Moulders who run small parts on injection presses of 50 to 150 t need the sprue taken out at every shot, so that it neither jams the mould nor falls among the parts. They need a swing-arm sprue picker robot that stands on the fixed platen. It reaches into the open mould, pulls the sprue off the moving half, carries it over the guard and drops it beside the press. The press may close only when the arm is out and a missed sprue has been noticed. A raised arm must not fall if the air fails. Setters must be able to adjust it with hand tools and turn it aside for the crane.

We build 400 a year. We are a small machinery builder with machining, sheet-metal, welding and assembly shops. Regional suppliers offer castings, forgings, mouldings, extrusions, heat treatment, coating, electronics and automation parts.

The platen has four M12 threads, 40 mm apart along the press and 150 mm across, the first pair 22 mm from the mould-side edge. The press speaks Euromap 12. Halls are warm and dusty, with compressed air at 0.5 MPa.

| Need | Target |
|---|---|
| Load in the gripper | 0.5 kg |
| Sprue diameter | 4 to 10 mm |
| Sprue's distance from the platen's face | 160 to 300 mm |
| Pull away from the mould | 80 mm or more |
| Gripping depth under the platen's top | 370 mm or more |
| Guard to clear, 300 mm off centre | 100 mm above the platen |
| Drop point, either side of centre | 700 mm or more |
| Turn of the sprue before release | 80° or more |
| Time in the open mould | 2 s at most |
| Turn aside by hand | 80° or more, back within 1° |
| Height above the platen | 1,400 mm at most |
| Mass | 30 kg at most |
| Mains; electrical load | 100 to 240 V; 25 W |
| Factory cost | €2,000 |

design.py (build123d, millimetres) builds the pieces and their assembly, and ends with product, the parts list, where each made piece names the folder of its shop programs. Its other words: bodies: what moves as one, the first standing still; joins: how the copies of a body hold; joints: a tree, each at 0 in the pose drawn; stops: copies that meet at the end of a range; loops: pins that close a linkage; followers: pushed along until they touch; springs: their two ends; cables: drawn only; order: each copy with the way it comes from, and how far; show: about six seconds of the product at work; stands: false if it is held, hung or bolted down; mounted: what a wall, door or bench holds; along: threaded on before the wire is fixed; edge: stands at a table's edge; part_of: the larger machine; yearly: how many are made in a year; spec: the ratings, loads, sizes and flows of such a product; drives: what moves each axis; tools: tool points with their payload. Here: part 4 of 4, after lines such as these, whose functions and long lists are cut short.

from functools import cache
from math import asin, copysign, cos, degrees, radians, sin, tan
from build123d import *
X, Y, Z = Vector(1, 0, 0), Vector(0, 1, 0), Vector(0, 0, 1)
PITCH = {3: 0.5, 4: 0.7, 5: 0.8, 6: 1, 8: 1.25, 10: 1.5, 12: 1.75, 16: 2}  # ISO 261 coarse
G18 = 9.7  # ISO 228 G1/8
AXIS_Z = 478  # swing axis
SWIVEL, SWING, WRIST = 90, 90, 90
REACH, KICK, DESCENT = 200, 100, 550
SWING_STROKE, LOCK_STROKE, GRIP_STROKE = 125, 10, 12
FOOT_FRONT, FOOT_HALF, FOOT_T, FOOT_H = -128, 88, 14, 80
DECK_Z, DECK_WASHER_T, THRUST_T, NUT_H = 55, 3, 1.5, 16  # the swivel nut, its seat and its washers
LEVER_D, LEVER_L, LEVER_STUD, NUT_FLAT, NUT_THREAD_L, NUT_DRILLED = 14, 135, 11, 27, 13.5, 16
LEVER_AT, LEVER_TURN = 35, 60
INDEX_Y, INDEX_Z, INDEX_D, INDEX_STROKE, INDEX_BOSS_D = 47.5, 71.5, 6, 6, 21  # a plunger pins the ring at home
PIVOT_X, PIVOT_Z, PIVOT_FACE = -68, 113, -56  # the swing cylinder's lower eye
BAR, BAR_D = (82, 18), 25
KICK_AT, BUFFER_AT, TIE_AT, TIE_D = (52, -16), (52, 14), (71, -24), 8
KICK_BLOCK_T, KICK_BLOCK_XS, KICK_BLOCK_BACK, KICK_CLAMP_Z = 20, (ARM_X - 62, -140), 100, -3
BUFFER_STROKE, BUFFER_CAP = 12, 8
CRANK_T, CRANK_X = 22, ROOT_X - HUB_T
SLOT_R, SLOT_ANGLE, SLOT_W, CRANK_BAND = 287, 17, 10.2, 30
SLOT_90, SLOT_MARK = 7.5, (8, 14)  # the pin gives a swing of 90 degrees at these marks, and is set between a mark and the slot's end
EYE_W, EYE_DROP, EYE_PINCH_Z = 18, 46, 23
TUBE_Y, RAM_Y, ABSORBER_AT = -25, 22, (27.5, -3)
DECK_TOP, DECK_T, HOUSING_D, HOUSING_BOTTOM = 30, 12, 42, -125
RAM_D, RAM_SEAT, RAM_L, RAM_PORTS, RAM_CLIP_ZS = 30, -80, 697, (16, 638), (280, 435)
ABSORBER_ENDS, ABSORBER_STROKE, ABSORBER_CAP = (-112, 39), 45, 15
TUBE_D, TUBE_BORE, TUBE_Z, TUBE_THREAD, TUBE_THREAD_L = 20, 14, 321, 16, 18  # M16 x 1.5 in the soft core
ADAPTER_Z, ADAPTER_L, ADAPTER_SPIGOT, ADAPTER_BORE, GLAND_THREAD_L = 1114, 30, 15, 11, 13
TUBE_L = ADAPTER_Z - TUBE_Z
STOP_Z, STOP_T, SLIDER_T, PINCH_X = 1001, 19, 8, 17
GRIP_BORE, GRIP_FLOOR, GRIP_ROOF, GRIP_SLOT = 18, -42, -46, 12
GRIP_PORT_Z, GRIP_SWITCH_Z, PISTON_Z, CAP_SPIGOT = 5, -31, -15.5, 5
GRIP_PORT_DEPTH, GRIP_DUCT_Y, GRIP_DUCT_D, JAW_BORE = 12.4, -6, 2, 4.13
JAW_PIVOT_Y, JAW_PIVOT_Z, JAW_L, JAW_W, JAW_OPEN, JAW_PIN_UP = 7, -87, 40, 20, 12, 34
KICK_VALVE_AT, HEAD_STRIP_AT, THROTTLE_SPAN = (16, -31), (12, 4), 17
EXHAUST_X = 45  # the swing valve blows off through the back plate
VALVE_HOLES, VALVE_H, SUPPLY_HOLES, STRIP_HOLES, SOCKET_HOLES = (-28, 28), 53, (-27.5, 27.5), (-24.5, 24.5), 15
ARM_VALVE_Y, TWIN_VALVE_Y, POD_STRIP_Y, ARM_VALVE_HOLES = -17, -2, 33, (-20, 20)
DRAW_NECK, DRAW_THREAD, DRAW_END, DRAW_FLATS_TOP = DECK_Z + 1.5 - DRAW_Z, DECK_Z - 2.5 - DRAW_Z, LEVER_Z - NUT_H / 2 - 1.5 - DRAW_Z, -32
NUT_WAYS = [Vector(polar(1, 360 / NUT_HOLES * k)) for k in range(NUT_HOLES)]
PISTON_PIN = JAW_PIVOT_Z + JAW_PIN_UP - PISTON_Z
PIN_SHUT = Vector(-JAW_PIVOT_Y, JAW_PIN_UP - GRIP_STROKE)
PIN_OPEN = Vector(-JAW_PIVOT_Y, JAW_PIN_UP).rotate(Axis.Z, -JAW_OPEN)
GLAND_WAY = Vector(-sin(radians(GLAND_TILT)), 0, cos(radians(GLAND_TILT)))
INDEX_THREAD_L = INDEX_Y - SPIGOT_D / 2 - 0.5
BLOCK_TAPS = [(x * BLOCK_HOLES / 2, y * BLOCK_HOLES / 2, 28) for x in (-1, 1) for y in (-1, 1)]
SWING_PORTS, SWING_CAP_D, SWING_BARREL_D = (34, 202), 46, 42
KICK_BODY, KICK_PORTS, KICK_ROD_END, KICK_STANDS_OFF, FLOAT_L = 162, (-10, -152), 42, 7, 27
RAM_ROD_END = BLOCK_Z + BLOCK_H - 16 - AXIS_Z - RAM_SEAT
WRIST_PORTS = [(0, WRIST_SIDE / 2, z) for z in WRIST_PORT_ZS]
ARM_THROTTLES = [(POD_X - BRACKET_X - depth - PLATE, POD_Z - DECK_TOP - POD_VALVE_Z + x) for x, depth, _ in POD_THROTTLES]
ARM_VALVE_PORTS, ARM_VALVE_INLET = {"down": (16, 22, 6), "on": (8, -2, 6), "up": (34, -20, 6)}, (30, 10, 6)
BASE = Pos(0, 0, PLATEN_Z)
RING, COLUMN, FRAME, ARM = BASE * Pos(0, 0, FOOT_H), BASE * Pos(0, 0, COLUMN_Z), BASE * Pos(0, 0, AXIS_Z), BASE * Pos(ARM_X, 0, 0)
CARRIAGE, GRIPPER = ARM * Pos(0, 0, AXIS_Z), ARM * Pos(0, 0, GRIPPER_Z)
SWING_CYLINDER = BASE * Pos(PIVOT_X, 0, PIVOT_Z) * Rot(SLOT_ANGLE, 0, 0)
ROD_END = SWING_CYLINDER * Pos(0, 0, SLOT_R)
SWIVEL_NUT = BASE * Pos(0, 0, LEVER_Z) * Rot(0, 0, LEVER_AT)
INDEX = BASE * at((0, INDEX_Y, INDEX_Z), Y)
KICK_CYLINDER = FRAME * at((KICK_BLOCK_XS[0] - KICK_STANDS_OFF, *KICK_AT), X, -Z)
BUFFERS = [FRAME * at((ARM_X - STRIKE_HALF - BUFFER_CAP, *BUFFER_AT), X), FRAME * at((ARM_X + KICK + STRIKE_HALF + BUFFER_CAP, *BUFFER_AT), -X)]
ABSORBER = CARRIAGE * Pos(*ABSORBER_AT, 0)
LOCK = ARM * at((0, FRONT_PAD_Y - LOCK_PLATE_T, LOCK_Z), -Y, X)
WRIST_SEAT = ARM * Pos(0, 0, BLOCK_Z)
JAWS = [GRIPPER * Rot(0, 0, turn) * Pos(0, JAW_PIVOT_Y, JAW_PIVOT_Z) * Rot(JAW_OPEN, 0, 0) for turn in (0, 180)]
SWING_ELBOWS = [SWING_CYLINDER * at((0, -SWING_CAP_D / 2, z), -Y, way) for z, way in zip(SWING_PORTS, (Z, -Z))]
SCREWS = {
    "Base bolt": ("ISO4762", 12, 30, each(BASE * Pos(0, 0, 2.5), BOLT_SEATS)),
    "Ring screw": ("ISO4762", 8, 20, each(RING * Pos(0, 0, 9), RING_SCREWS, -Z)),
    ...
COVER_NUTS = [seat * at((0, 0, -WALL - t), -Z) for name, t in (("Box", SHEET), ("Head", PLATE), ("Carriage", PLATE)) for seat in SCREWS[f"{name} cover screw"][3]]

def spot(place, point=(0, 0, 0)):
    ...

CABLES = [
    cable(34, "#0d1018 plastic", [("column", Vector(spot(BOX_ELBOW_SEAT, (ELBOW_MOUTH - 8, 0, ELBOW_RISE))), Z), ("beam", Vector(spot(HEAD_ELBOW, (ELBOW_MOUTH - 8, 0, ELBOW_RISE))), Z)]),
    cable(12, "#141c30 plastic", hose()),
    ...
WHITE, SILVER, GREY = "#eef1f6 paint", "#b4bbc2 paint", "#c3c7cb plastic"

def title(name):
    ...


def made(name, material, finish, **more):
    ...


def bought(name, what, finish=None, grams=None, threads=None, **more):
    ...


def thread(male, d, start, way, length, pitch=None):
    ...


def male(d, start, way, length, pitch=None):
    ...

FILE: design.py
def female(d, starts, way, length, pitch=None):
    return [thread(False, d, start, way, length, pitch) for start in starts]


def named(text):
    """Copies by name: a kind of screw stands for all of its copies, "Jaw:2" for Jaw-1 and Jaw-2, and a plain name for its only copy."""
    out = []
    for name in text.split(", "):
        name, _, count = name.partition(":")
        name, _, number = name.partition("-")
        count = len(SCREWS[name][3]) if name in SCREWS else int(count or 1)
        out += [f"{title(name)}-{k}" for k in ([number] if number else range(1, count + 1))]
    return out


def put(text, way=None, travel=40, **more):
    return {"put": named(text) if text[0] != "@" else [text], **({"from": list(way), "travel": travel} if way else {}), **more}


def set_in(name, seats, travel, numbers):
    """A step for each direction in which these copies go in."""
    ways = {}
    for k, seat in enumerate(seats, 1):
        if k in numbers or not numbers:
            ways.setdefault(tuple(round(v, 4) for v in Plane(seat).z_dir), []).append(f"{title(name)}-{k}")
    return [{"put": names, "from": list(way), "travel": travel} for way, names in ways.items()]


def drive_in(name, *numbers):
    _, _, length, seats = SCREWS[name]
    return set_in(name, seats, length + 2, numbers)


def group(name, *steps):
    return {"group": name, "steps": list(steps)}


def joint(name, kind, on, moves, point, axis, span=None, **more):
    return {"name": name, "type": kind, "on": on, "moves": moves, "at": point, "axis": list(axis), **({"range": span} if span else {}), **more}


ALU, STEEL, FREE_STEEL, CASTING, SHEET_STEEL = "aluminium 6061-T6", "steel C45", "free-cutting steel 11SMnPb30", "aluminium A356", "mild steel S235"
SWING_AIR = "air cylinder, bore 40, stroke 125, cushioned, rear eye, 0.5 MPa"
KICK_AIR = "air cylinder, bore 20, stroke 100, 0.5 MPa"
MAIN_AIR = "air cylinder, bore 25, stroke 550, 0.5 MPa"
LOCK_AIR = "lock cylinder, bore 16, stroke 10, spring extended with 25 to 40 N, hardened pin with a pull knob, 0.5 MPa"
WRIST_AIR = "double-vane air rotary actuator, size 15, 100 degrees, 0.6 N m at 0.5 MPa"
INDEX_PLUNGER = "indexing plunger M12 x 1.5 with rest position, hardened pin 6"
CLOSED_CENTRE = "5/3 closed-centre valve with two solenoids 24 V 1 W, on a sub-base with push-in ports"
GUIDE = "profile rail guide size 15, HGR15 x 480 with HGH15CA blocks"
BUFFER = "shock absorber M14 x 1.5, stroke 12"
DOUBLE_BUFFER = "double-ended shock absorber M20 x 1.5, stroke 45"
REED = "reed switch 24 V with band clip for a 40 mm cylinder"
ROD_WAY = Plane(SWING_CYLINDER).z_dir
STOP_RISE = ADAPTER_Z - STOP_Z - STOP_T
STOP_DROP = STOP_Z - AXIS_Z - ABSORBER_ENDS[1] - ABSORBER_CAP  # the descent as the stop clamp is set

PIECES = {
    **made("Foot", CASTING, WHITE, threads=female(12, [(0, INDEX_Y, INDEX_Z)], -Y, INDEX_THREAD_L, 1.5)), **made("Column", CASTING, WHITE),
    **made("Carriage", CASTING, SILVER, threads=female(20, [(*ABSORBER_AT, DECK_TOP)], -Z, DECK_T, 1.5)),
    **made("Swivel ring", STEEL, "zinc steel"),
    **made("Draw bolt", STEEL, "blackened steel", threads=male(16, (0, 0, DRAW_THREAD), -Z, DRAW_THREAD - DRAW_END)),
    **made("Swivel nut", FREE_STEEL, "zinc steel", threads=female(16, [(0, 0, -NUT_H / 2)], Z, NUT_H) + [thread(False, 10, way * NUT_FLAT, -way, NUT_THREAD_L) for way in NUT_WAYS]),
    **made("Swivel lever", "alloy steel 42CrMo4", "zinc steel", threads=male(10, (0, 0, -2.5), -Z, LEVER_STUD - 2.5)),  # quenched and tempered bar
    **made("Swing shaft", STEEL, "steel"), **made("Inner spacer", "mild steel S235", "steel"), **made("Outer spacer", "mild steel S235", "steel"),
    **made("Rear cap", "acetal (POM)", "black plastic"),
    **made("Root bracket", ALU, "aluminium"), **made("Crank", ALU, SILVER), **made("Crank pin", STEEL, "blackened steel"), **made("Rod end", ALU, "aluminium"),
    **made("Beam", "aluminium 6063-T6", "aluminium"), **made("Guide bar", "stainless steel 303", "stainless steel"), **made("End cap", ALU, "aluminium"),
    **made("Kick block", ALU, "aluminium", threads=female(14, [(0, *BUFFER_AT)], X, KICK_BLOCK_T, 1.5)),
    **made("Tie rod", "stainless steel 303", "stainless steel"),
    **made("Bushing spacer", ALU, "aluminium"), **made("Pointer", "steel DC01", "#a01c3a paint"), **made("Lock plate", SHEET_STEEL, "zinc steel"),
    **made("Arm tube", "hardened shaft steel", "chrome", threads=female(TUBE_THREAD, [(0, 0, TUBE_L)], -Z, TUBE_THREAD_L, 1.5)),
    **made("Hose adapter", ALU, "aluminium", threads=male(TUBE_THREAD, (0, 0, -2.5), -Z, ADAPTER_SPIGOT - 2.5, 1.5) + female(20, [(0, 0, ADAPTER_L)], -Z, GLAND_THREAD_L, 1.5)),
    **made("Stop clamp", ALU, "aluminium"), **made("Guide slider", "acetal (POM)", "#2f4558 plastic"), **made("Lower block", ALU, "aluminium"),
    **made("Wrist housing", ALU, "aluminium"),
    **made("Gripper cap", STEEL, "zinc steel"), **made("Gripper body", ALU, "#15171b aluminium"), **made("Gripper piston", "stainless steel 303", "stainless steel"),
    **made("Gripper spring", "spring steel", "steel"), **made("Jaw", STEEL, "#4d5668 blackened steel"),
    **made("Tray", "aluminium 5052-H32", "aluminium"), **made("Chain arm", ALU, "aluminium"), **made("Cord grip", "acetal (POM)", "black plastic"),
    **made("Valve bracket", "structural steel S355", "zinc steel"), **made("Head plate", SHEET_STEEL, "zinc steel"), **made("Back plate", SHEET_STEEL, "zinc steel"),
    **made("Carriage cover", "ABS", "#eef1f6 plastic"), **made("Head cover", "ABS", "#eef1f6 plastic"), **made("Box cover", "ABS V0", "#eef1f6 plastic"),
    **made("Control board", "FR4", "green"),
    **{title(name): {"bought": f"{standard} M{d}x{length}", "finish": "stainless steel" if standard == "ISO7380" else "blackened steel"} for name, (standard, d, length, _) in SCREWS.items()},
    **bought("Base bolt", "ISO4762 M12x30", "blackened steel", hosted=True),
    **bought("Base washer", "ISO7089 M12"), **bought("Swivel washer", "ISO7089 M16"), **bought("Crank washer", "ISO7089 M10"),
    **bought("Pivot washer", "hardened washer, 10.2 x 20 x 3, 45 HRC", "blackened steel", 5.5),
    **bought("Thrust washer", "PTFE-faced thrust washer, 16 x 30 x 1.5", "steel", 5),
    **bought("Eye washer", "thick washer, 6.4 x 14 x 3", "zinc steel", 3),
    **bought("Shaft washer", "hardened shaft-end washer, 8.4 x 30 x 6, 300 HV", "zinc steel", 31),
    **bought("Cover nut", "CLINCH M4"), **bought("Socket nut", "CLINCH M3"), **bought("Tray nut", "CLINCH M3"), **bought("Swing rod nut", "ISO4035 M14x1.5"),
    **bought("Crank nut", "ISO7040 M10"), **bought("Kick rod nut", "ISO4035 M8"), **bought("Main rod nut", "ISO4035 M10x1.25"), **bought("Buffer nut", "ISO4035 M14x1.5"),
    **bought("Panel nut", "ISO4035 M16x1.5"), **bought("Earth nut", "ISO4032 M4"), **bought("Earth stud", "STUD M4x12"), **bought("Standoff", "STANDOFF M3x12"),
    **bought("Earth lug", "ring terminal M4", "brass", 0.4), **bought("Earth washer", "serrated lock washer DIN 6798 A 4.3", "zinc steel", 0.2),
    **bought("Stop pin", "ISO2338 12x24"), **bought("Swing stop pin", "ISO2338 10x20"), **bought("Wrist stop pin", "ISO2338 4x14"),
    **bought("Pivot pin", "hardened dowel pin ISO 8734, 4 x 20, 60 HRC", "steel", 2, material="bearing steel 100Cr6"),
    **bought("Drive pin", "hardened dowel pin ISO 8734, 3 x 10, 60 HRC", "steel", 0.6, material="bearing steel 100Cr6"),
    **bought("Beam dowel", "hollow dowel, 8 x 6.2 x 10", "steel", 1.6),
    **bought("Swing buffer", "polyurethane buffer sleeve, 9.6 x 16 x 8, 90 Shore A", "black rubber", 1.2, material="TPU"),
    **bought("Index plunger", INDEX_PLUNGER, "blackened steel", 18, male(12, (0, 0, 0), -Z, INDEX_THREAD_L, 1.5)), **bought("Index pin", INDEX_PLUNGER, "black plastic", 12),
    **bought("Floating joint", "floating joint M8 for a cylinder's rod, 0.5 mm and 5 degrees", "zinc steel", 50, male(8, (0, 0, 0), -Z, 14) + female(8, [(0, 0, FLOAT_L)], -Z, 10)),
    **bought("Wrist bearing outer ring", "BEARING 6901"), **bought("Wrist bearing inner ring", "BEARING 6901"),
    **bought("Wrist circlip", "retaining clip DIN 472, 24 x 1.2", "blackened steel", 1.4, material="spring steel", flexible=True),
    **bought("Spindle circlip", "retaining clip DIN 471, 12 x 1", "blackened steel", 0.5, material="spring steel", flexible=True),
    **bought("Swing bearing outer ring", "BEARING 6205"), **bought("Swing bearing inner ring", "BEARING 6205"),
    **bought("Eye bearing outer ring", "BEARING 6200"), **bought("Eye bearing inner ring", "BEARING 6200"),
    **bought("Swing circlip", "retaining clip DIN 472, 52 x 2", "blackened steel", 8, material="spring steel", flexible=True),
    **bought("Bushing circlip", "retaining clip DIN 472, 32 x 1.2", "blackened steel", 2, material="spring steel", flexible=True),
    **bought("Shaft nut", "lock nut KM5, M25 x 1.5", "steel", 25, female(25, [(0, 0, 0)], Z, 7, 1.5)),
    **bought("Absorber nut", "lock nut M20 x 1.5", "blackened steel", 12, female(20, [(0, 0, 0)], Z, 6, 1.5)),
    **bought("Kick cylinder nut", "lock nut M20 x 1.5", "zinc steel", 12, female(20, [(0, 0, 0)], Z, 6, 1.5)),
    **bought("Main cylinder nut", "lock nut M22 x 1.5", "zinc steel", 18, female(22, [(0, 0, 0)], Z, 6, 1.5)),
    **bought("Piston magnet", "NdFeB ring magnet, 15 x 8 x 3", "nickel", 3),
    **bought("Gland nut", "gland lock nut M20 x 1.5", GREY, 3, female(20, [(0, 0, 0)], Z, 6, 1.5)),
    **bought("Conduit nut", "gland lock nut M32 x 1.5", "black plastic", 5, female(32, [(0, 0, 0)], Z, 7, 1.5)),
    **bought("Key", "parallel key DIN 6885 A 8 x 7 x 28", "steel", 11),
    **bought("Pivot screw", "shoulder screw ISO 7379, 12 x 20, M10", "blackened steel", 42, male(10, (0, 0, -20), -Z, 16)),
    **bought("Clamp lever", "adjustable clamp lever M6 x 30", "black plastic", 45, male(6, (0, 0, 0), -Z, 30)),
    **bought("Rail", GUIDE, "steel", 700), **bought("Rail block", GUIDE, "steel", 180, female(4, BLOCK_TAPS, -Z, 5)),
    **bought("Ball bushing", "linear ball bushing LM20UU, 20 x 32 x 42", "steel", 90),
    **bought("Cap seal", "ORING 15x1.5", "black rubber", material="rubber NBR"), **bought("Piston seal", "ORING 14x2", "black rubber", material="rubber NBR"),
    **bought("Swing cylinder", SWING_AIR, "#8d969d aluminium", 720, female(G18, [(0, -SWING_CAP_D / 2, z) for z in SWING_PORTS], Y, 8)),
    **bought("Swing cylinder rod", SWING_AIR, "chrome", 310, male(14, (0, 0, SLOT_R - EYE_DROP - 9), Z, 27, 1.5)),
    **bought("Kick cylinder", KICK_AIR, "stainless steel", 160, male(20, (0, 0, 0), Z, 16, 1.5) + female(G18, [(14, 0, z) for z in KICK_PORTS], -X, 7.5)),
    **bought("Kick cylinder rod", KICK_AIR, "chrome", 85, male(8, (0, 0, KICK_ROD_END), -Z, 18)),
    **bought("Main cylinder", MAIN_AIR, "#9aa3a9 aluminium", 560, male(22, (0, 0, 0), -Z, 16, 1.5) + female(G18, [(-RAM_D / 2, 0, z) for z in RAM_PORTS], X, 7.5)),
    **bought("Main cylinder rod", MAIN_AIR, "chrome", 440, male(10, (0, 0, RAM_ROD_END), Z, 26, 1.25)),
    **bought("Lock cylinder", LOCK_AIR, "aluminium", 48, female(5, [(-13.5, 0, 8)], X, 5)), **bought("Lock cap", LOCK_AIR, "brass", 7), **bought("Lock pin", LOCK_AIR, "steel", 24),
    **bought("Wrist actuator", WRIST_AIR, "aluminium", 60, female(5, WRIST_PORTS, -Y, 5)), **bought("Wrist shaft", WRIST_AIR, "steel", 20),
    **bought("Kick buffer", BUFFER, "blackened steel", 60, male(14, (0, 0, 0), -Z, 60, 1.5)), **bought("Kick buffer plunger", BUFFER, "black plastic", 8),
    **bought("Arm absorber", DOUBLE_BUFFER, "blackened steel", 270, male(20, (0, 0, ABSORBER_ENDS[0]), Z, ABSORBER_ENDS[1] - ABSORBER_ENDS[0], 1.5)),
    **bought("Absorber plunger", DOUBLE_BUFFER, "chrome", 20), **bought("Down cap", DOUBLE_BUFFER, "#a8925a plastic", 3), **bought("Up cap", DOUBLE_BUFFER, "#c0504d plastic", 3),
    **bought("Elbow", "push-in elbow G1/8 for 6 mm tube", GREY, 12, male(G18, (0, 0, 0), -Z, 6)),
    **bought("Swing throttle", "meter-out speed controller, elbow G1/8 for 6 mm tube", GREY, 18, male(G18, (0, 0, 0), -Z, 6)),
    **bought("Wrist throttle", "meter-out speed controller, elbow M5 for 4 mm tube", GREY, 7, male(5, (0, 0, 0), -Z, 4)),
    **bought("Port plug", "screw plug M5 with seal", "blackened steel", 2, male(5, (0, 0, 0), -Z, 4)),
    **bought("Supply union", "push-in Y union, 8 mm to 8 and 4 mm, with a fixing lug", "brass", 30),
    **bought("Silencer", "flat sintered silencer G1/8", "brass", 6, male(G18, (0, 0, 0), -Z, 6)),
    **bought("Small elbow", "push-in elbow M5 for 4 mm tube", "black plastic", 4, male(5, (0, 0, 0), -Z, 4)),
    **bought("Kick throttle", "exhaust throttle G1/8 with silencer", "#5b82b8 plastic", 18, male(G18, (0, 0, 0), -Z, 5)),
    **bought("Arm throttle", "exhaust throttle G1/8 with silencer, short", "nickel", 15, male(G18, (0, 0, 0), -Z, 5)),
    **bought("Creep throttle", "exhaust throttle M5 with silencer", "nickel", 8, male(5, (0, 0, 0), -Z, 5)),
    **bought("Check valve", "check valve G1/8 for 8 mm tube", "brass", 20, male(G18, (0, 0, 0), -Z, 6)),
    **bought("Swing valve", CLOSED_CENTRE + " and a common exhaust underneath", "aluminium", 270, female(4, [(x, 0, 0) for x in VALVE_HOLES], Z, 8) + female(G18, [(EXHAUST_X, 0, 0)], Z, 7)),
    **bought("Solenoid valve", CLOSED_CENTRE, "aluminium", 250,
             female(4, [(x, 0, 0) for x in VALVE_HOLES], Z, 8) + female(G18, [(x * THROTTLE_SPAN / 2, 0, VALVE_H) for x in (-1, 1)], -Z, 7)),
    **bought("Wrist and grip valves", "two 5/2 solenoid valves 24 V 1 W on a manifold, with push-in ports", "aluminium", 340),
    **bought("Arm valve", "5/2 solenoid valve 24 V 2 W with a creep stage of 1 W and push-in ports", "aluminium", 220, female(4, [(0, 0, z) for z in ARM_VALVE_HOLES], X, 8)
             + female(G18, [ARM_VALVE_INLET], -Y, 7) + female(G18, [(x, -10, z) for x, z in ARM_THROTTLES[:2]], Y, 6.5)
             + female(5, [(x, -10, z) for x, z in ARM_THROTTLES[2:]], Y, 6.5)),
    **bought("Air unit", "filter regulator G1/4 with gauge, bracket and soft-start dump valve 24 V 2 W", "#8d969d aluminium", 540),
    **bought("Air bulkhead", "bulkhead union M16 for 8 mm tube", "nickel", 30, male(16, (0, 0, 0), -Z, 14, 1.5)),
    **bought("Conduit elbow", "conduit elbow M32 x 1.5 for 34 mm corrugated conduit, PA6", "#1b2638 plastic", 55, male(32, (0, 0, 0), -Z, 10, 1.5)),
    **bought("Upper hose gland", "spiral cable gland M20 x 1.5, PA6", GREY, 15, male(20, (0, 0, 0), -Z, 10, 1.5)),
    **bought("Lower hose gland", "spiral cable gland M20 x 1.5, PA6, straight", GREY, 15, male(20, (0, 0, 0), -Z, 10, 1.5)),
    **bought("Band switch", REED, "black plastic", 5), **bought("Switch band", REED, "stainless steel", 4, material="stainless spring steel 301", flexible=True),
    **bought("Up switch", "inductive proximity switch 24 V, 17 x 17, 3 mm on all metals", "#d08a45 plastic", 25),
    **bought("Grip switch", "reed switch 24 V, flat, with a slot to set it", "black plastic", 8),
    **bought("Terminal strip", "terminal strip, 12 poles, 24 V", GREY, 25),
    **bought("Power supply", "enclosed power supply 100-240 V to 24 V 25 W, with shrouded terminals", "aluminium", 200, female(3, [(x, 0, 0) for x in SUPPLY_HOLES], Z, 5)),
    **bought("Mains inlet", "IEC C14 inlet 250 V with switch and 1 A fuse, snap-in", "black plastic", 30),
    **bought("Press socket", "32-pin flange socket for the Euromap 12 cable, 24 V", "aluminium", 45),
    **bought("Pendant socket", "8-pin panel socket M16, 24 V", "nickel", 15, male(16, (0, 0, 0), -Z, 13, 1.5)),
    **bought("Tube clip", "self-adhesive clip for 6 mm tube", "#e6e9ee plastic", 1, material="PA6"),
    **bought("Tray clip", "screw-down clip for 6 mm tube", "black plastic", 0.5, material="PA6"),
    **bought("Chain end", "end bracket of a cable chain, inside 18 x 10, bend radius 28", "black plastic", 3, material="PA6-GF30"),
    **bought("Inlet boot", "insulating boot for an IEC inlet", "black rubber", 6, material="rubber"),
    **bought("Grommet", "grommet for an 8 mm hole", "black rubber", 1, material="rubber"),
}

product = {
    "name": "Swing-arm sprue picker robot",
    "yearly": 400,
    "part_of": "injection moulding machine",
    "stands": False,
    "mounted": named("Foot, Base bolt"),
    "edge": [-1, 0, -FOOT_FRONT + 2],
    "pieces": PIECES,
    "bodies": {
        "base": named("Foot, Base washer:4, Base bolt, Swivel washer, Index plunger"),
        "index pin": named("Index pin"),
        "draw bolt": named("Draw bolt"),
        "swivel nut": named("Swivel nut, Swivel lever, Thrust washer"),
        "column": named("Column, Swivel ring, Stop pin, Ring screw, Swing bearing outer ring:2, Outer spacer, Swing circlip, Rear cap, Pivot washer, Pivot screw, Back plate, Back plate screw, "
                        "Swing stop pin-3, Swing buffer, Silencer, Inlet boot, Socket nut:4, Cover nut:4, Earth washer, "
                        "Swing valve, Swing valve screw, Standoff:4, Control board, Board screw, Power supply, Supply screw, Mains inlet, Earth stud, Earth lug, Earth nut, "
                        "Press socket, Socket screw, Pendant socket, Air bulkhead, Panel nut:2, Grommet, Conduit elbow-1, Conduit nut-1, Box cover, Box cover screw, Air unit, Air unit screw"),
        "swing barrel": named("Swing cylinder, Band switch:2, Switch band:2, Swing throttle:2"),
        "swing rod": named("Swing cylinder rod, Swing rod nut, Rod end, Rod end screw, Eye bearing outer ring:2"),
        "crank pin": named("Crank pin, Crank washer, Crank nut, Eye bearing inner ring:2, Eye washer, Crank pin screw"),
        "beam": named("Root bracket, Swing shaft, Swing bearing inner ring:2, Inner spacer, Shaft nut, Key, Shaft washer, Shaft screw, Crank, Crank screw, Beam, Guide bar, End cap, "
                      "Swing stop pin:2, Beam dowel:4, Tray, Tray screw, Tray nut:6, Tray clip:2, Clip screw, Chain end-1, Chain screw-1, Chain screw-2, Strip screw-1, Strip screw-2, "
                      "Beam screw, Bar screw, Rail, Rail screw, Head plate, Head plate screw, Cord grip, Cord grip screw, Solenoid valve, Terminal strip-1, Head valve screw, Kick throttle:2, Conduit elbow-2, "
                      "Conduit nut-2, Head cover, Head cover screw, Cover nut-5, Cover nut-6, Cover nut-7, Cover nut-8"),
        "kick blocks": named("Kick block:2, Clamp lever:2, Tie rod, Tie rod screw, Kick cylinder, Kick cylinder nut, Elbow:2, Kick buffer:2, Buffer nut:2"),
        "tip plunger": named("Kick buffer plunger-1"),
        "root plunger": named("Kick buffer plunger-2"),
        "carriage": named("Carriage, Rail block:2, Saddle screw, Kick cylinder rod, Kick rod nut, Ball bushing:2, Bushing spacer, Bushing circlip, Pointer, Pointer screw, Main cylinder, "
                          "Main cylinder nut, Elbow-3, Elbow-4, Arm absorber, Absorber nut, Lock plate, Lock plate screw, Lock cylinder, Lock screw, Small elbow-1, Up switch, Up switch screw, Valve bracket, "
                          "Bracket screw, Arm valve, Arm valve screw, Wrist and grip valves, Twin valve screw, Terminal strip-2, Arm throttle:2, Creep throttle, Check valve, "
                          "Floating joint, Chain arm, Chain arm screw, Chain end-2, Chain screw-3, Chain screw-4, Supply union, Union screw, Lock cap, Strip screw-3, Strip screw-4, "
                          "Lower hose gland, Gland nut, Carriage cover, Carriage cover screw, Tube clip:2, Cover nut-9, Cover nut-10, Cover nut-11, Cover nut-12"),
        "down plunger": named("Absorber plunger-1, Down cap"),
        "up plunger": named("Absorber plunger-2, Up cap"),
        "lock pin": named("Lock pin"),
        "arm": named("Arm tube, Hose adapter, Upper hose gland, Lower block, Lower block screw, Main cylinder rod, Main rod nut, Wrist actuator, Wrist screw, "
                     "Wrist throttle:2, Wrist housing, Wrist bearing outer ring:2, Wrist circlip:2, Wrist stop pin"),
        "stop clamp": named("Stop clamp, Stop clamp screw, Guide slider, Slider screw"),
        "gripper": named("Gripper body, Wrist shaft, Gripper cap, Wrist bearing inner ring:2, Spindle circlip, Port plug, Gripper cap screw, Cap seal, Gripper spring, Pivot pin:2, Grip switch, Grip switch screw, Small elbow-2"),
        "piston": named("Gripper piston, Piston seal, Piston magnet, Drive pin"),
        "rear jaw": named("Jaw-1"),
        "front jaw": named("Jaw-2"),
    },
    "joins": [
        ["Stop pin-1", "Swivel ring-1", "press"], ["Rear cap-1", "Column-1", "snap"], ["Key-1", "Swing shaft-1", "press"], ["Drive pin-1", "Gripper piston-1", "press"],
        *[[name, "Gripper body-1", "press"] for name in named("Pivot pin:2")],
        *[[name, "Root bracket-1", "press"] for name in named("Swing stop pin:2")], ["Swing stop pin-3", "Column-1", "press"], ["Swing buffer-1", "Swing stop pin-3", "press"],
        *[[name, "Beam-1", "press"] for name in named("Beam dowel:4")], *[[name, "Tray-1", "press"] for name in named("Tray nut:6")], ["Wrist stop pin-1", "Wrist housing-1", "press"],
        *[[name, "Gripper cap-1", "press"] for name in named("Wrist bearing inner ring:2")],
        *[[name, "Back plate-1", "press"] for name in named("Standoff:4, Earth stud, Socket nut:4")],
        *[[name, ("Back plate-1", "Head plate-1", "Valve bracket-1")[k // 4], "press"] for k, name in enumerate(named("Cover nut:12"))],
        *[[name, "Rod end-1", "clamp"] for name in named("Eye bearing outer ring:2")],
        *[[name, "Swing cylinder-1", "clamp"] for name in named("Switch band:2")],
        ["Lower block-1", "Arm tube-1", "clamp"], *[[name, "Main cylinder-1", "glue"] for name in named("Tube clip:2")], ["Piston magnet-1", "Gripper piston-1", "glue"],
        ["Mains inlet-1", "Back plate-1", "snap"], ["Inlet boot-1", "Mains inlet-1", "press"],
    ],
    "joints": [
        joint("draw bolt", "slide", "base", "draw bolt", spot(RING), Z, [0, PITCH[16] * LEVER_TURN / 360], after={"swivel clamp": -LEVER_TURN}),
        # The cast window stops the lever a little past this range. The lever goes into the hole of the nut that stands nearest the window's tight end
        joint("swivel clamp", "screw", "draw bolt", "swivel nut", spot(SWIVEL_NUT), Z, [-LEVER_TURN, 0], pitch=PITCH[16]),
        joint("index", "slide", "base", "index pin", spot(INDEX), Y, [0, INDEX_STROKE]),
        joint("swivel", "hinge", "base", "column", spot(RING), -Z, [0, SWIVEL], after={"swivel clamp": -LEVER_TURN, "index": INDEX_STROKE}, holds_by=["Swivel ring-1", "Foot-1"]),
        # From a slot's end to its mark, the pin's place sets a swing of 61 to 91 degrees, to that side; between the marks, the swing ends on the buffer at 93.
        joint("swing", "hinge", "column", "beam", spot(FRAME), -X, [0, SWING], after={"swing setting": SLOT_90 - SLOT_ANGLE}),
        joint("swing setting", "hinge", "beam", "crank pin", spot(BASE, (CRANK_X, 0, PIVOT_Z)), X, [-2 * SLOT_ANGLE, 0], after={"swing": 0}, holds_by=["Crank pin-1", "Crank-1"]),
        joint("swing cylinder pivot", "hinge", "column", "swing barrel", spot(SWING_CYLINDER), X, [-2 * SLOT_ANGLE - 4, 4]),
        joint("swing cylinder", "slide", "swing barrel", "swing rod", spot(ROD_END), ROD_WAY, [0, SWING_STROKE]),
        joint("reach", "slide", "beam", "kick blocks", spot(FRAME, (KICK_BLOCK_XS[0], *BAR)), -X, [0, REACH], holds_by=["Kick block-1", "Guide bar-1"]),
        joint("kick", "slide", "kick blocks", "carriage", spot(KICK_CYLINDER), X, [0, KICK]),
        joint("tip buffer", "slide", "kick blocks", "tip plunger", spot(BUFFERS[0]), X, [0, BUFFER_STROKE]),
        joint("root buffer", "slide", "kick blocks", "root plunger", spot(BUFFERS[1]), X, [0, BUFFER_STROKE]),
        # The lock hangs on the supply ahead of the check valve: it springs in under 0.2 MPa, while the air behind that valve still holds the arm up.
        # An arm that rises against it pushes it aside with the lower block's ramp, and latches
        joint("lock", "slide", "carriage", "lock pin", spot(LOCK), -Y, [0, LOCK_STROKE]),
        joint("descent", "slide", "carriage", "arm", spot(CARRIAGE, (0, TUBE_Y, 0)), -Z, [0, DESCENT], after={"lock": LOCK_STROKE, "depth setting": STOP_RISE}),
        joint("depth setting", "slide", "arm", "stop clamp", spot(ARM, (0, TUBE_Y, STOP_Z)), Z, [-STOP_DROP, STOP_RISE], holds_by=["Stop clamp-1", "Arm tube-1"]),
        joint("down buffer", "slide", "carriage", "down plunger", spot(ABSORBER), -Z, [0, ABSORBER_STROKE]),
        joint("up buffer", "slide", "carriage", "up plunger", spot(ABSORBER), -Z, [0, ABSORBER_STROKE]),
        joint("wrist", "hinge", "arm", "gripper", spot(WRIST_SEAT), -Z, [0, WRIST]),
        joint("grip", "slide", "gripper", "piston", spot(GRIPPER), -Z, [0, GRIP_STROKE]),
        joint("rear jaw", "hinge", "gripper", "rear jaw", spot(JAWS[0]), -X, [0, JAW_OPEN]),
        joint("front jaw", "hinge", "gripper", "front jaw", spot(JAWS[1]), X, [0, JAW_OPEN]),
    ],
    "stops": [
        {"joint": "swivel", "at": 0, "between": ["Stop pin-1", "Foot-1"]}, {"joint": "swivel", "at": SWIVEL, "between": ["Stop pin-1", "Foot-1"]},
        {"joint": "reach", "at": 0, "between": ["Tie rod-1", "Root bracket-1"]}, {"joint": "reach", "at": REACH, "between": ["Tie rod-1", "End cap-1"]},
        {"joint": "depth setting", "at": STOP_RISE, "between": ["Stop clamp-1", "Hose adapter-1"]},
        *[{"joint": "wrist", "at": angle, "between": ["Gripper cap-1", "Wrist stop pin-1"]} for angle in (0, WRIST)],
        {"joint": "grip", "at": 0, "between": ["Gripper piston-1", "Gripper cap-1"]}, {"joint": "grip", "at": GRIP_STROKE, "between": ["Jaw-1", "Jaw-2"]},
    ],
    "loops": [
        {"between": ["swing rod", "crank pin"], "at": spot(ROD_END), "axis": list(X)},
        *[{"between": [jaw, "piston"], "at": spot(GRIPPER, (0, 0, PISTON_Z + PISTON_PIN)), "axis": list(X), "type": "slot",
           "along": list(Vector(spot(place, (0, *tuple(PIN_OPEN - PIN_SHUT)[:2]))) - place.position)} for jaw, place in zip(("rear jaw", "front jaw"), JAWS)],
    ],
    "followers": [
        {"joint": "tip buffer", "between": ["Kick buffer plunger-1", "Carriage-1"], "toward": 1},
        {"joint": "root buffer", "between": ["Kick buffer plunger-2", "Carriage-1"], "toward": -1},
        {"joint": "down buffer", "between": ["Down cap-1", "Stop clamp-1"], "toward": -1},
        {"joint": "up buffer", "between": ["Up cap-1", "Lower block-1"], "toward": 1},
    ],
    "springs": [{"copy": "Gripper spring-1", "from": ["gripper", spot(GRIPPER, (0, 0, GRIP_FLOOR))], "to": ["piston", spot(GRIPPER, (0, 0, PISTON_Z))]}],
    # At 0.5 MPa. Rated: the weaker side of each piston, less its spring, and the swing at the worst place of its crank
    "drives": [
        {"joint": "swing", "by": ["Swing cylinder-1", "Swing cylinder rod-1"], "rated": 26, "peak": 44, "speed": 150},
        {"joint": "kick", "by": ["Kick cylinder-1", "Kick cylinder rod-1"], "rated": 132, "peak": 157, "speed": 400},
        {"joint": "descent", "by": ["Main cylinder-1", "Main cylinder rod-1"], "rated": 206, "peak": 245, "speed": 1600},
        {"joint": "lock", "by": ["Lock cylinder-1", "Lock pin-1"], "rated": 35, "peak": 50, "speed": 150},
        {"joint": "wrist", "by": ["Wrist actuator-1", "Wrist shaft-1"], "rated": 0.6, "peak": 0.65, "speed": 180},
        {"joint": "grip", "by": ["Gripper body-1", "Gripper piston-1"], "rated": 97, "peak": 108, "speed": 150},
    ],
    "tools": [{"on": "Jaw-1", "at": spot(JAWS[0], (0, -JAW_PIVOT_Y, 6 - JAW_L)), "payload_kg": 0.5}],
    # Mains 100-240 V, 0.5 A: inlet with switch and fuse, to the power supply; earth to the back plate's stud and the supply.
    # 24 V, 1.1 A from the supply to the board, which makes 5 V for its logic.
    # Stop chain, hard-wired: the pendant's button, the press's stop (Euromap 12, 1 and 9) and its guard (3 and 11) feed two force-guided relays.
    # Their contacts in series give all valves their 24 V, and are read back. The button's second contact stops the press (19 and 27).
    # The up switch or the swung-out switch works a third force-guided relay: it gives "mould area free" (18 and 26) and feeds the mould-close relay's coil.
    # Board outputs: the swing valve's two solenoids and the air unit on their own leads; the kick valve's two, arm, wrist and grip by the head harness and the two strips.
    # The arm valve's creep stage shares the wrist's output, so the second descent is the slow one.
    # Board inputs: two band switches on their own leads; up switch and grip switch by the head harness.
    # The press socket has a signal lead and a safety lead; RS-485, 24 V and both contacts of the stop button go to the pendant socket.
    # Air, 0.5 MPa: air unit, swing valve, conduit, kick valve, cable chain, union; from there to the lock, and by the check valve to the arm, wrist and grip valves.
    # A stop dumps the supply and shuts the swing and kick valves on both chambers, so these axes stay where they are; the air comes back by the soft start.
    "cables": CABLES,
    "order": [
        put("Foot"),
        group("column", put("Swivel ring"), put("Stop pin", Z), put("Draw bolt", Z, 70), put("Column", Z), *drive_in("Ring screw")), put("@column", Z, 70),
        put("Swivel washer", -Z, 70), put("Thrust washer", -Z, 70), put("Swivel nut", path=[[0, 0, -NUT_H - 2], [-15, 0, 0], [0, 0, -50]]), put("Swivel lever", Plane(SWIVEL_NUT).x_dir, 50),
        put("Index plunger, Index pin", Y), put("Swing stop pin-3", -X), put("Swing buffer", -X),
        put("Swing bearing outer ring-1, Swing bearing inner ring-1", X, 120), put("Outer spacer", X, 110), put("Inner spacer", X, 110),
        put("Swing bearing outer ring-2, Swing bearing inner ring-2", X), put("Swing circlip", X), put("Swing shaft", -X, 130), put("Shaft nut", X), put("Rear cap", X), put("Key", Y),
        group("frame", put("Beam"), put("Beam dowel:2", X), put("Beam dowel-3, Beam dowel-4", -X), put("Rail", Y), *drive_in("Rail screw"), put("Root bracket", X), *drive_in("Beam screw", 1, 2),
              put("Guide bar", -X), *drive_in("Bar screw", 1), put("Swing stop pin:2", X)),
        put("@frame", -X), put("Shaft washer", -X), *drive_in("Shaft screw"),

        group("swing drive", put("Swing cylinder, Swing cylinder rod"), put("Switch band:2", in_place="opened"), put("Band switch:2", -X),
              put("Swing throttle:2", Plane(SWING_ELBOWS[0]).z_dir), put("Swing rod nut", ROD_WAY), put("Rod end", ROD_WAY),
              put("Eye bearing outer ring-1, Eye bearing inner ring-1", -X), put("Eye bearing outer ring-2, Eye bearing inner ring-2", X), *drive_in("Rod end screw"),
              put("Crank pin", -X), put("Eye washer", X), *drive_in("Crank pin screw")),
        put("Pivot washer", -X), put("@swing drive", -X, 60), put("Pivot screw", -X), put("Crank", -X), *drive_in("Crank screw"), put("Crank washer", -X), put("Crank nut", -X),
        group("carriage", put("Carriage"), put("Rail block:2", -Y), *drive_in("Saddle screw"), put("Ball bushing-1", Z, 160), put("Bushing spacer", Z, 120), put("Ball bushing-2", Z, 60),
              put("Bushing circlip", Z), put("Arm absorber, Absorber plunger:2, Down cap, Up cap", Z, 180), put("Absorber nut", Z, 80), put("Floating joint", -X)),
        group("root stop", put("Kick block-2"), put("Kick buffer-2, Kick buffer plunger-2", X, 70), put("Buffer nut-2", -X, 50), put("Clamp lever-2", Y)),
        put("@root stop", -X, 520), put("@carriage", -X, 400),
        group("kick cylinder", put("Kick cylinder, Kick cylinder rod"), put("Kick cylinder nut", X, 70)),
        group("kick drive", put("Kick block-1"), put("@kick cylinder", -X, 70), put("Kick rod nut", X), put("Elbow:2", -Z),
              put("Kick buffer-1, Kick buffer plunger-1", -X, 70), put("Buffer nut-1", -X), put("Clamp lever-1", Y)),
        put("@kick drive", -X, 320), put("Tie rod", -X, 520), *drive_in("Tie rod screw"), put("End cap", -X), *drive_in("Beam screw", 3, 4), *drive_in("Bar screw", 2),
        group("tray", put("Tray"), put("Tray nut:6", -Z), put("Chain end-1", Z), *drive_in("Chain screw", 1, 2), put("Tray clip:2", Z), *drive_in("Clip screw")),
        put("@tray", Y, 140), *drive_in("Tray screw"), put("Cord grip", Z), *drive_in("Cord grip screw"),
        group("chain arm", put("Chain arm"), put("Chain end-2", -Z), *drive_in("Chain screw", 3, 4)), put("@chain arm", Z), *drive_in("Chain arm screw"),
        put("Supply union", Z), *drive_in("Union screw"),
        group("bracket", put("Valve bracket"), *set_in("Cover nut", COVER_NUTS, 5, range(9, 13))), put("@bracket", Z), *drive_in("Bracket screw"),
        put("Main cylinder, Main cylinder rod", Z, 200), put("Main cylinder nut", -Z, 70), put("Elbow-3, Elbow-4", -X, 20), put("Tube clip:2", -X, 10), put("Main rod nut", -Z),
        group("gripper", put("Gripper body"), put("Gripper spring", Z, 50), group("piston", put("Gripper piston"), put("Piston seal", Z), put("Piston magnet", Z)), put("@piston", Z, 60),
              put("Jaw-1", Y), put("Jaw-2", -Y), put("Pivot pin:2", X), put("Drive pin", X),
              group("cap", put("Gripper cap"), put("Cap seal", -Z), put("Port plug", X)), put("@cap", Z), *drive_in("Gripper cap screw"),
              put("Grip switch", -Y), *drive_in("Grip switch screw"), put("Small elbow-2", -Y),
              group("wrist bearings", put("Wrist housing"), put("Wrist circlip-1", -Z), put("Wrist circlip-2", Z), put("Wrist bearing outer ring-1, Wrist bearing inner ring-1", -Z),
                    put("Wrist bearing outer ring-2, Wrist bearing inner ring-2", Z), put("Wrist stop pin", -Z)),
              put("@wrist bearings", Z), put("Spindle circlip", Z), put("Wrist actuator, Wrist shaft", Z), put("Wrist throttle:2", Y), put("Lower block", Z), *drive_in("Wrist screw")),
        put("@gripper", -Z),
        put("Arm tube", Z, 200), *drive_in("Lower block screw"),
        group("depth stop", put("Stop clamp"), put("Guide slider", -Z), *drive_in("Slider screw")), put("@depth stop", Z, 140), *drive_in("Stop clamp screw"),
        put("Hose adapter", Z), put("Upper hose gland", Z),
        put("Lock plate", -Y), *drive_in("Lock plate screw"), put("Up switch", -Y), *drive_in("Up switch screw"), put("Lock cylinder, Lock cap, Lock pin", -Y), *drive_in("Lock screw"),
        put("Small elbow-1", -X), put("Pointer", -Y), *drive_in("Pointer screw"),
        group("arm valve", put("Arm valve"), put("Check valve", Y)), put("@arm valve", Z, 100), *drive_in("Arm valve screw"), put("Arm throttle:2, Creep throttle", -Y),
        put("Wrist and grip valves", -X), *drive_in("Twin valve screw"), put("Terminal strip-2", -X), *drive_in("Strip screw", 3, 4),
        put("Lower hose gland", GLAND_WAY), put("Gland nut", -GLAND_WAY, 9),
        group("head", put("Head plate"), *set_in("Cover nut", COVER_NUTS, 5, range(5, 9)), put("Conduit elbow-2", X), put("Conduit nut-2", path=[[-10, 0, 0], [0, 0, 70]]),
              put("Solenoid valve", Z), *drive_in("Head valve screw"), put("Terminal strip-1", Z), *drive_in("Strip screw", 1, 2), put("Kick throttle:2", Z)),
        put("@head", Z), *drive_in("Head plate screw"),
        group("control box", put("Back plate"), *set_in("Cover nut", COVER_NUTS, 5, range(1, 5)), put("Socket nut:4", -Y), put("Standoff:4", Y), put("Earth stud", Y),
              put("Earth lug", -Y), put("Earth washer", -Y), put("Earth nut", -Y), put("Swing valve", -Y), *drive_in("Swing valve screw"), put("Silencer", Y),
              put("Power supply", -Y), *drive_in("Supply screw"), put("Mains inlet", Y), put("Inlet boot", -Y), put("Press socket", Y), *drive_in("Socket screw"), put("Pendant socket", Y), put("Air bulkhead", Y),
              put("Panel nut:2", -Y), put("Grommet", Y), put("Conduit elbow-1", Y), put("Conduit nut-1", -Y)),
        put("@control box", -Y, 60), *drive_in("Back plate screw"), put("Control board", -Y), *drive_in("Board screw"), put("Air unit", Y), *drive_in("Air unit screw"),
        put("Box cover", -Y, 100), *drive_in("Box cover screw"), put("Head cover", Z, 110), *drive_in("Head cover screw"),
        put("Carriage cover", -X, 150), *drive_in("Carriage cover screw"),
        put("Base washer:4", Z), *drive_in("Base bolt"),  # on the press
    ],
    "show": [
        {"move": {"lock": LOCK_STROKE, "kick": KICK}, "seconds": 0.4},
        {"move": {"descent": STOP_DROP}, "seconds": 0.7},
        {"move": {"kick": 0}, "seconds": 0.4},
        {"move": {"grip": GRIP_STROKE}, "seconds": 0.2},
        {"move": {"kick": KICK}, "seconds": 0.4},
        {"move": {"descent": 0}, "seconds": 0.7},
        {"move": {"swing": 60, "swing setting": 0, "wrist": WRIST}, "seconds": 0.8},
        {"move": {"descent": STOP_DROP}, "seconds": 0.6},
        {"move": {"grip": 0}, "seconds": 0.2},
        {"move": {"descent": 0}, "seconds": 0.6},
        {"move": {"swing": 0, "swing setting": 0, "wrist": 0}, "seconds": 0.8},
        {"move": {"lock": 0, "kick": 0}, "seconds": 0.4},
    ],
    "spec": {"grams": 26000, "volts": 230, "watts": 25,
             "flows": [{"of": "air", "bar": 5, "in": spot(GRIPPER, (0, -11, GRIP_PORT_Z)), "out": spot(GRIPPER, (0, GRIP_DUCT_Y, -5)), "bore": GRIP_DUCT_D}]},
}
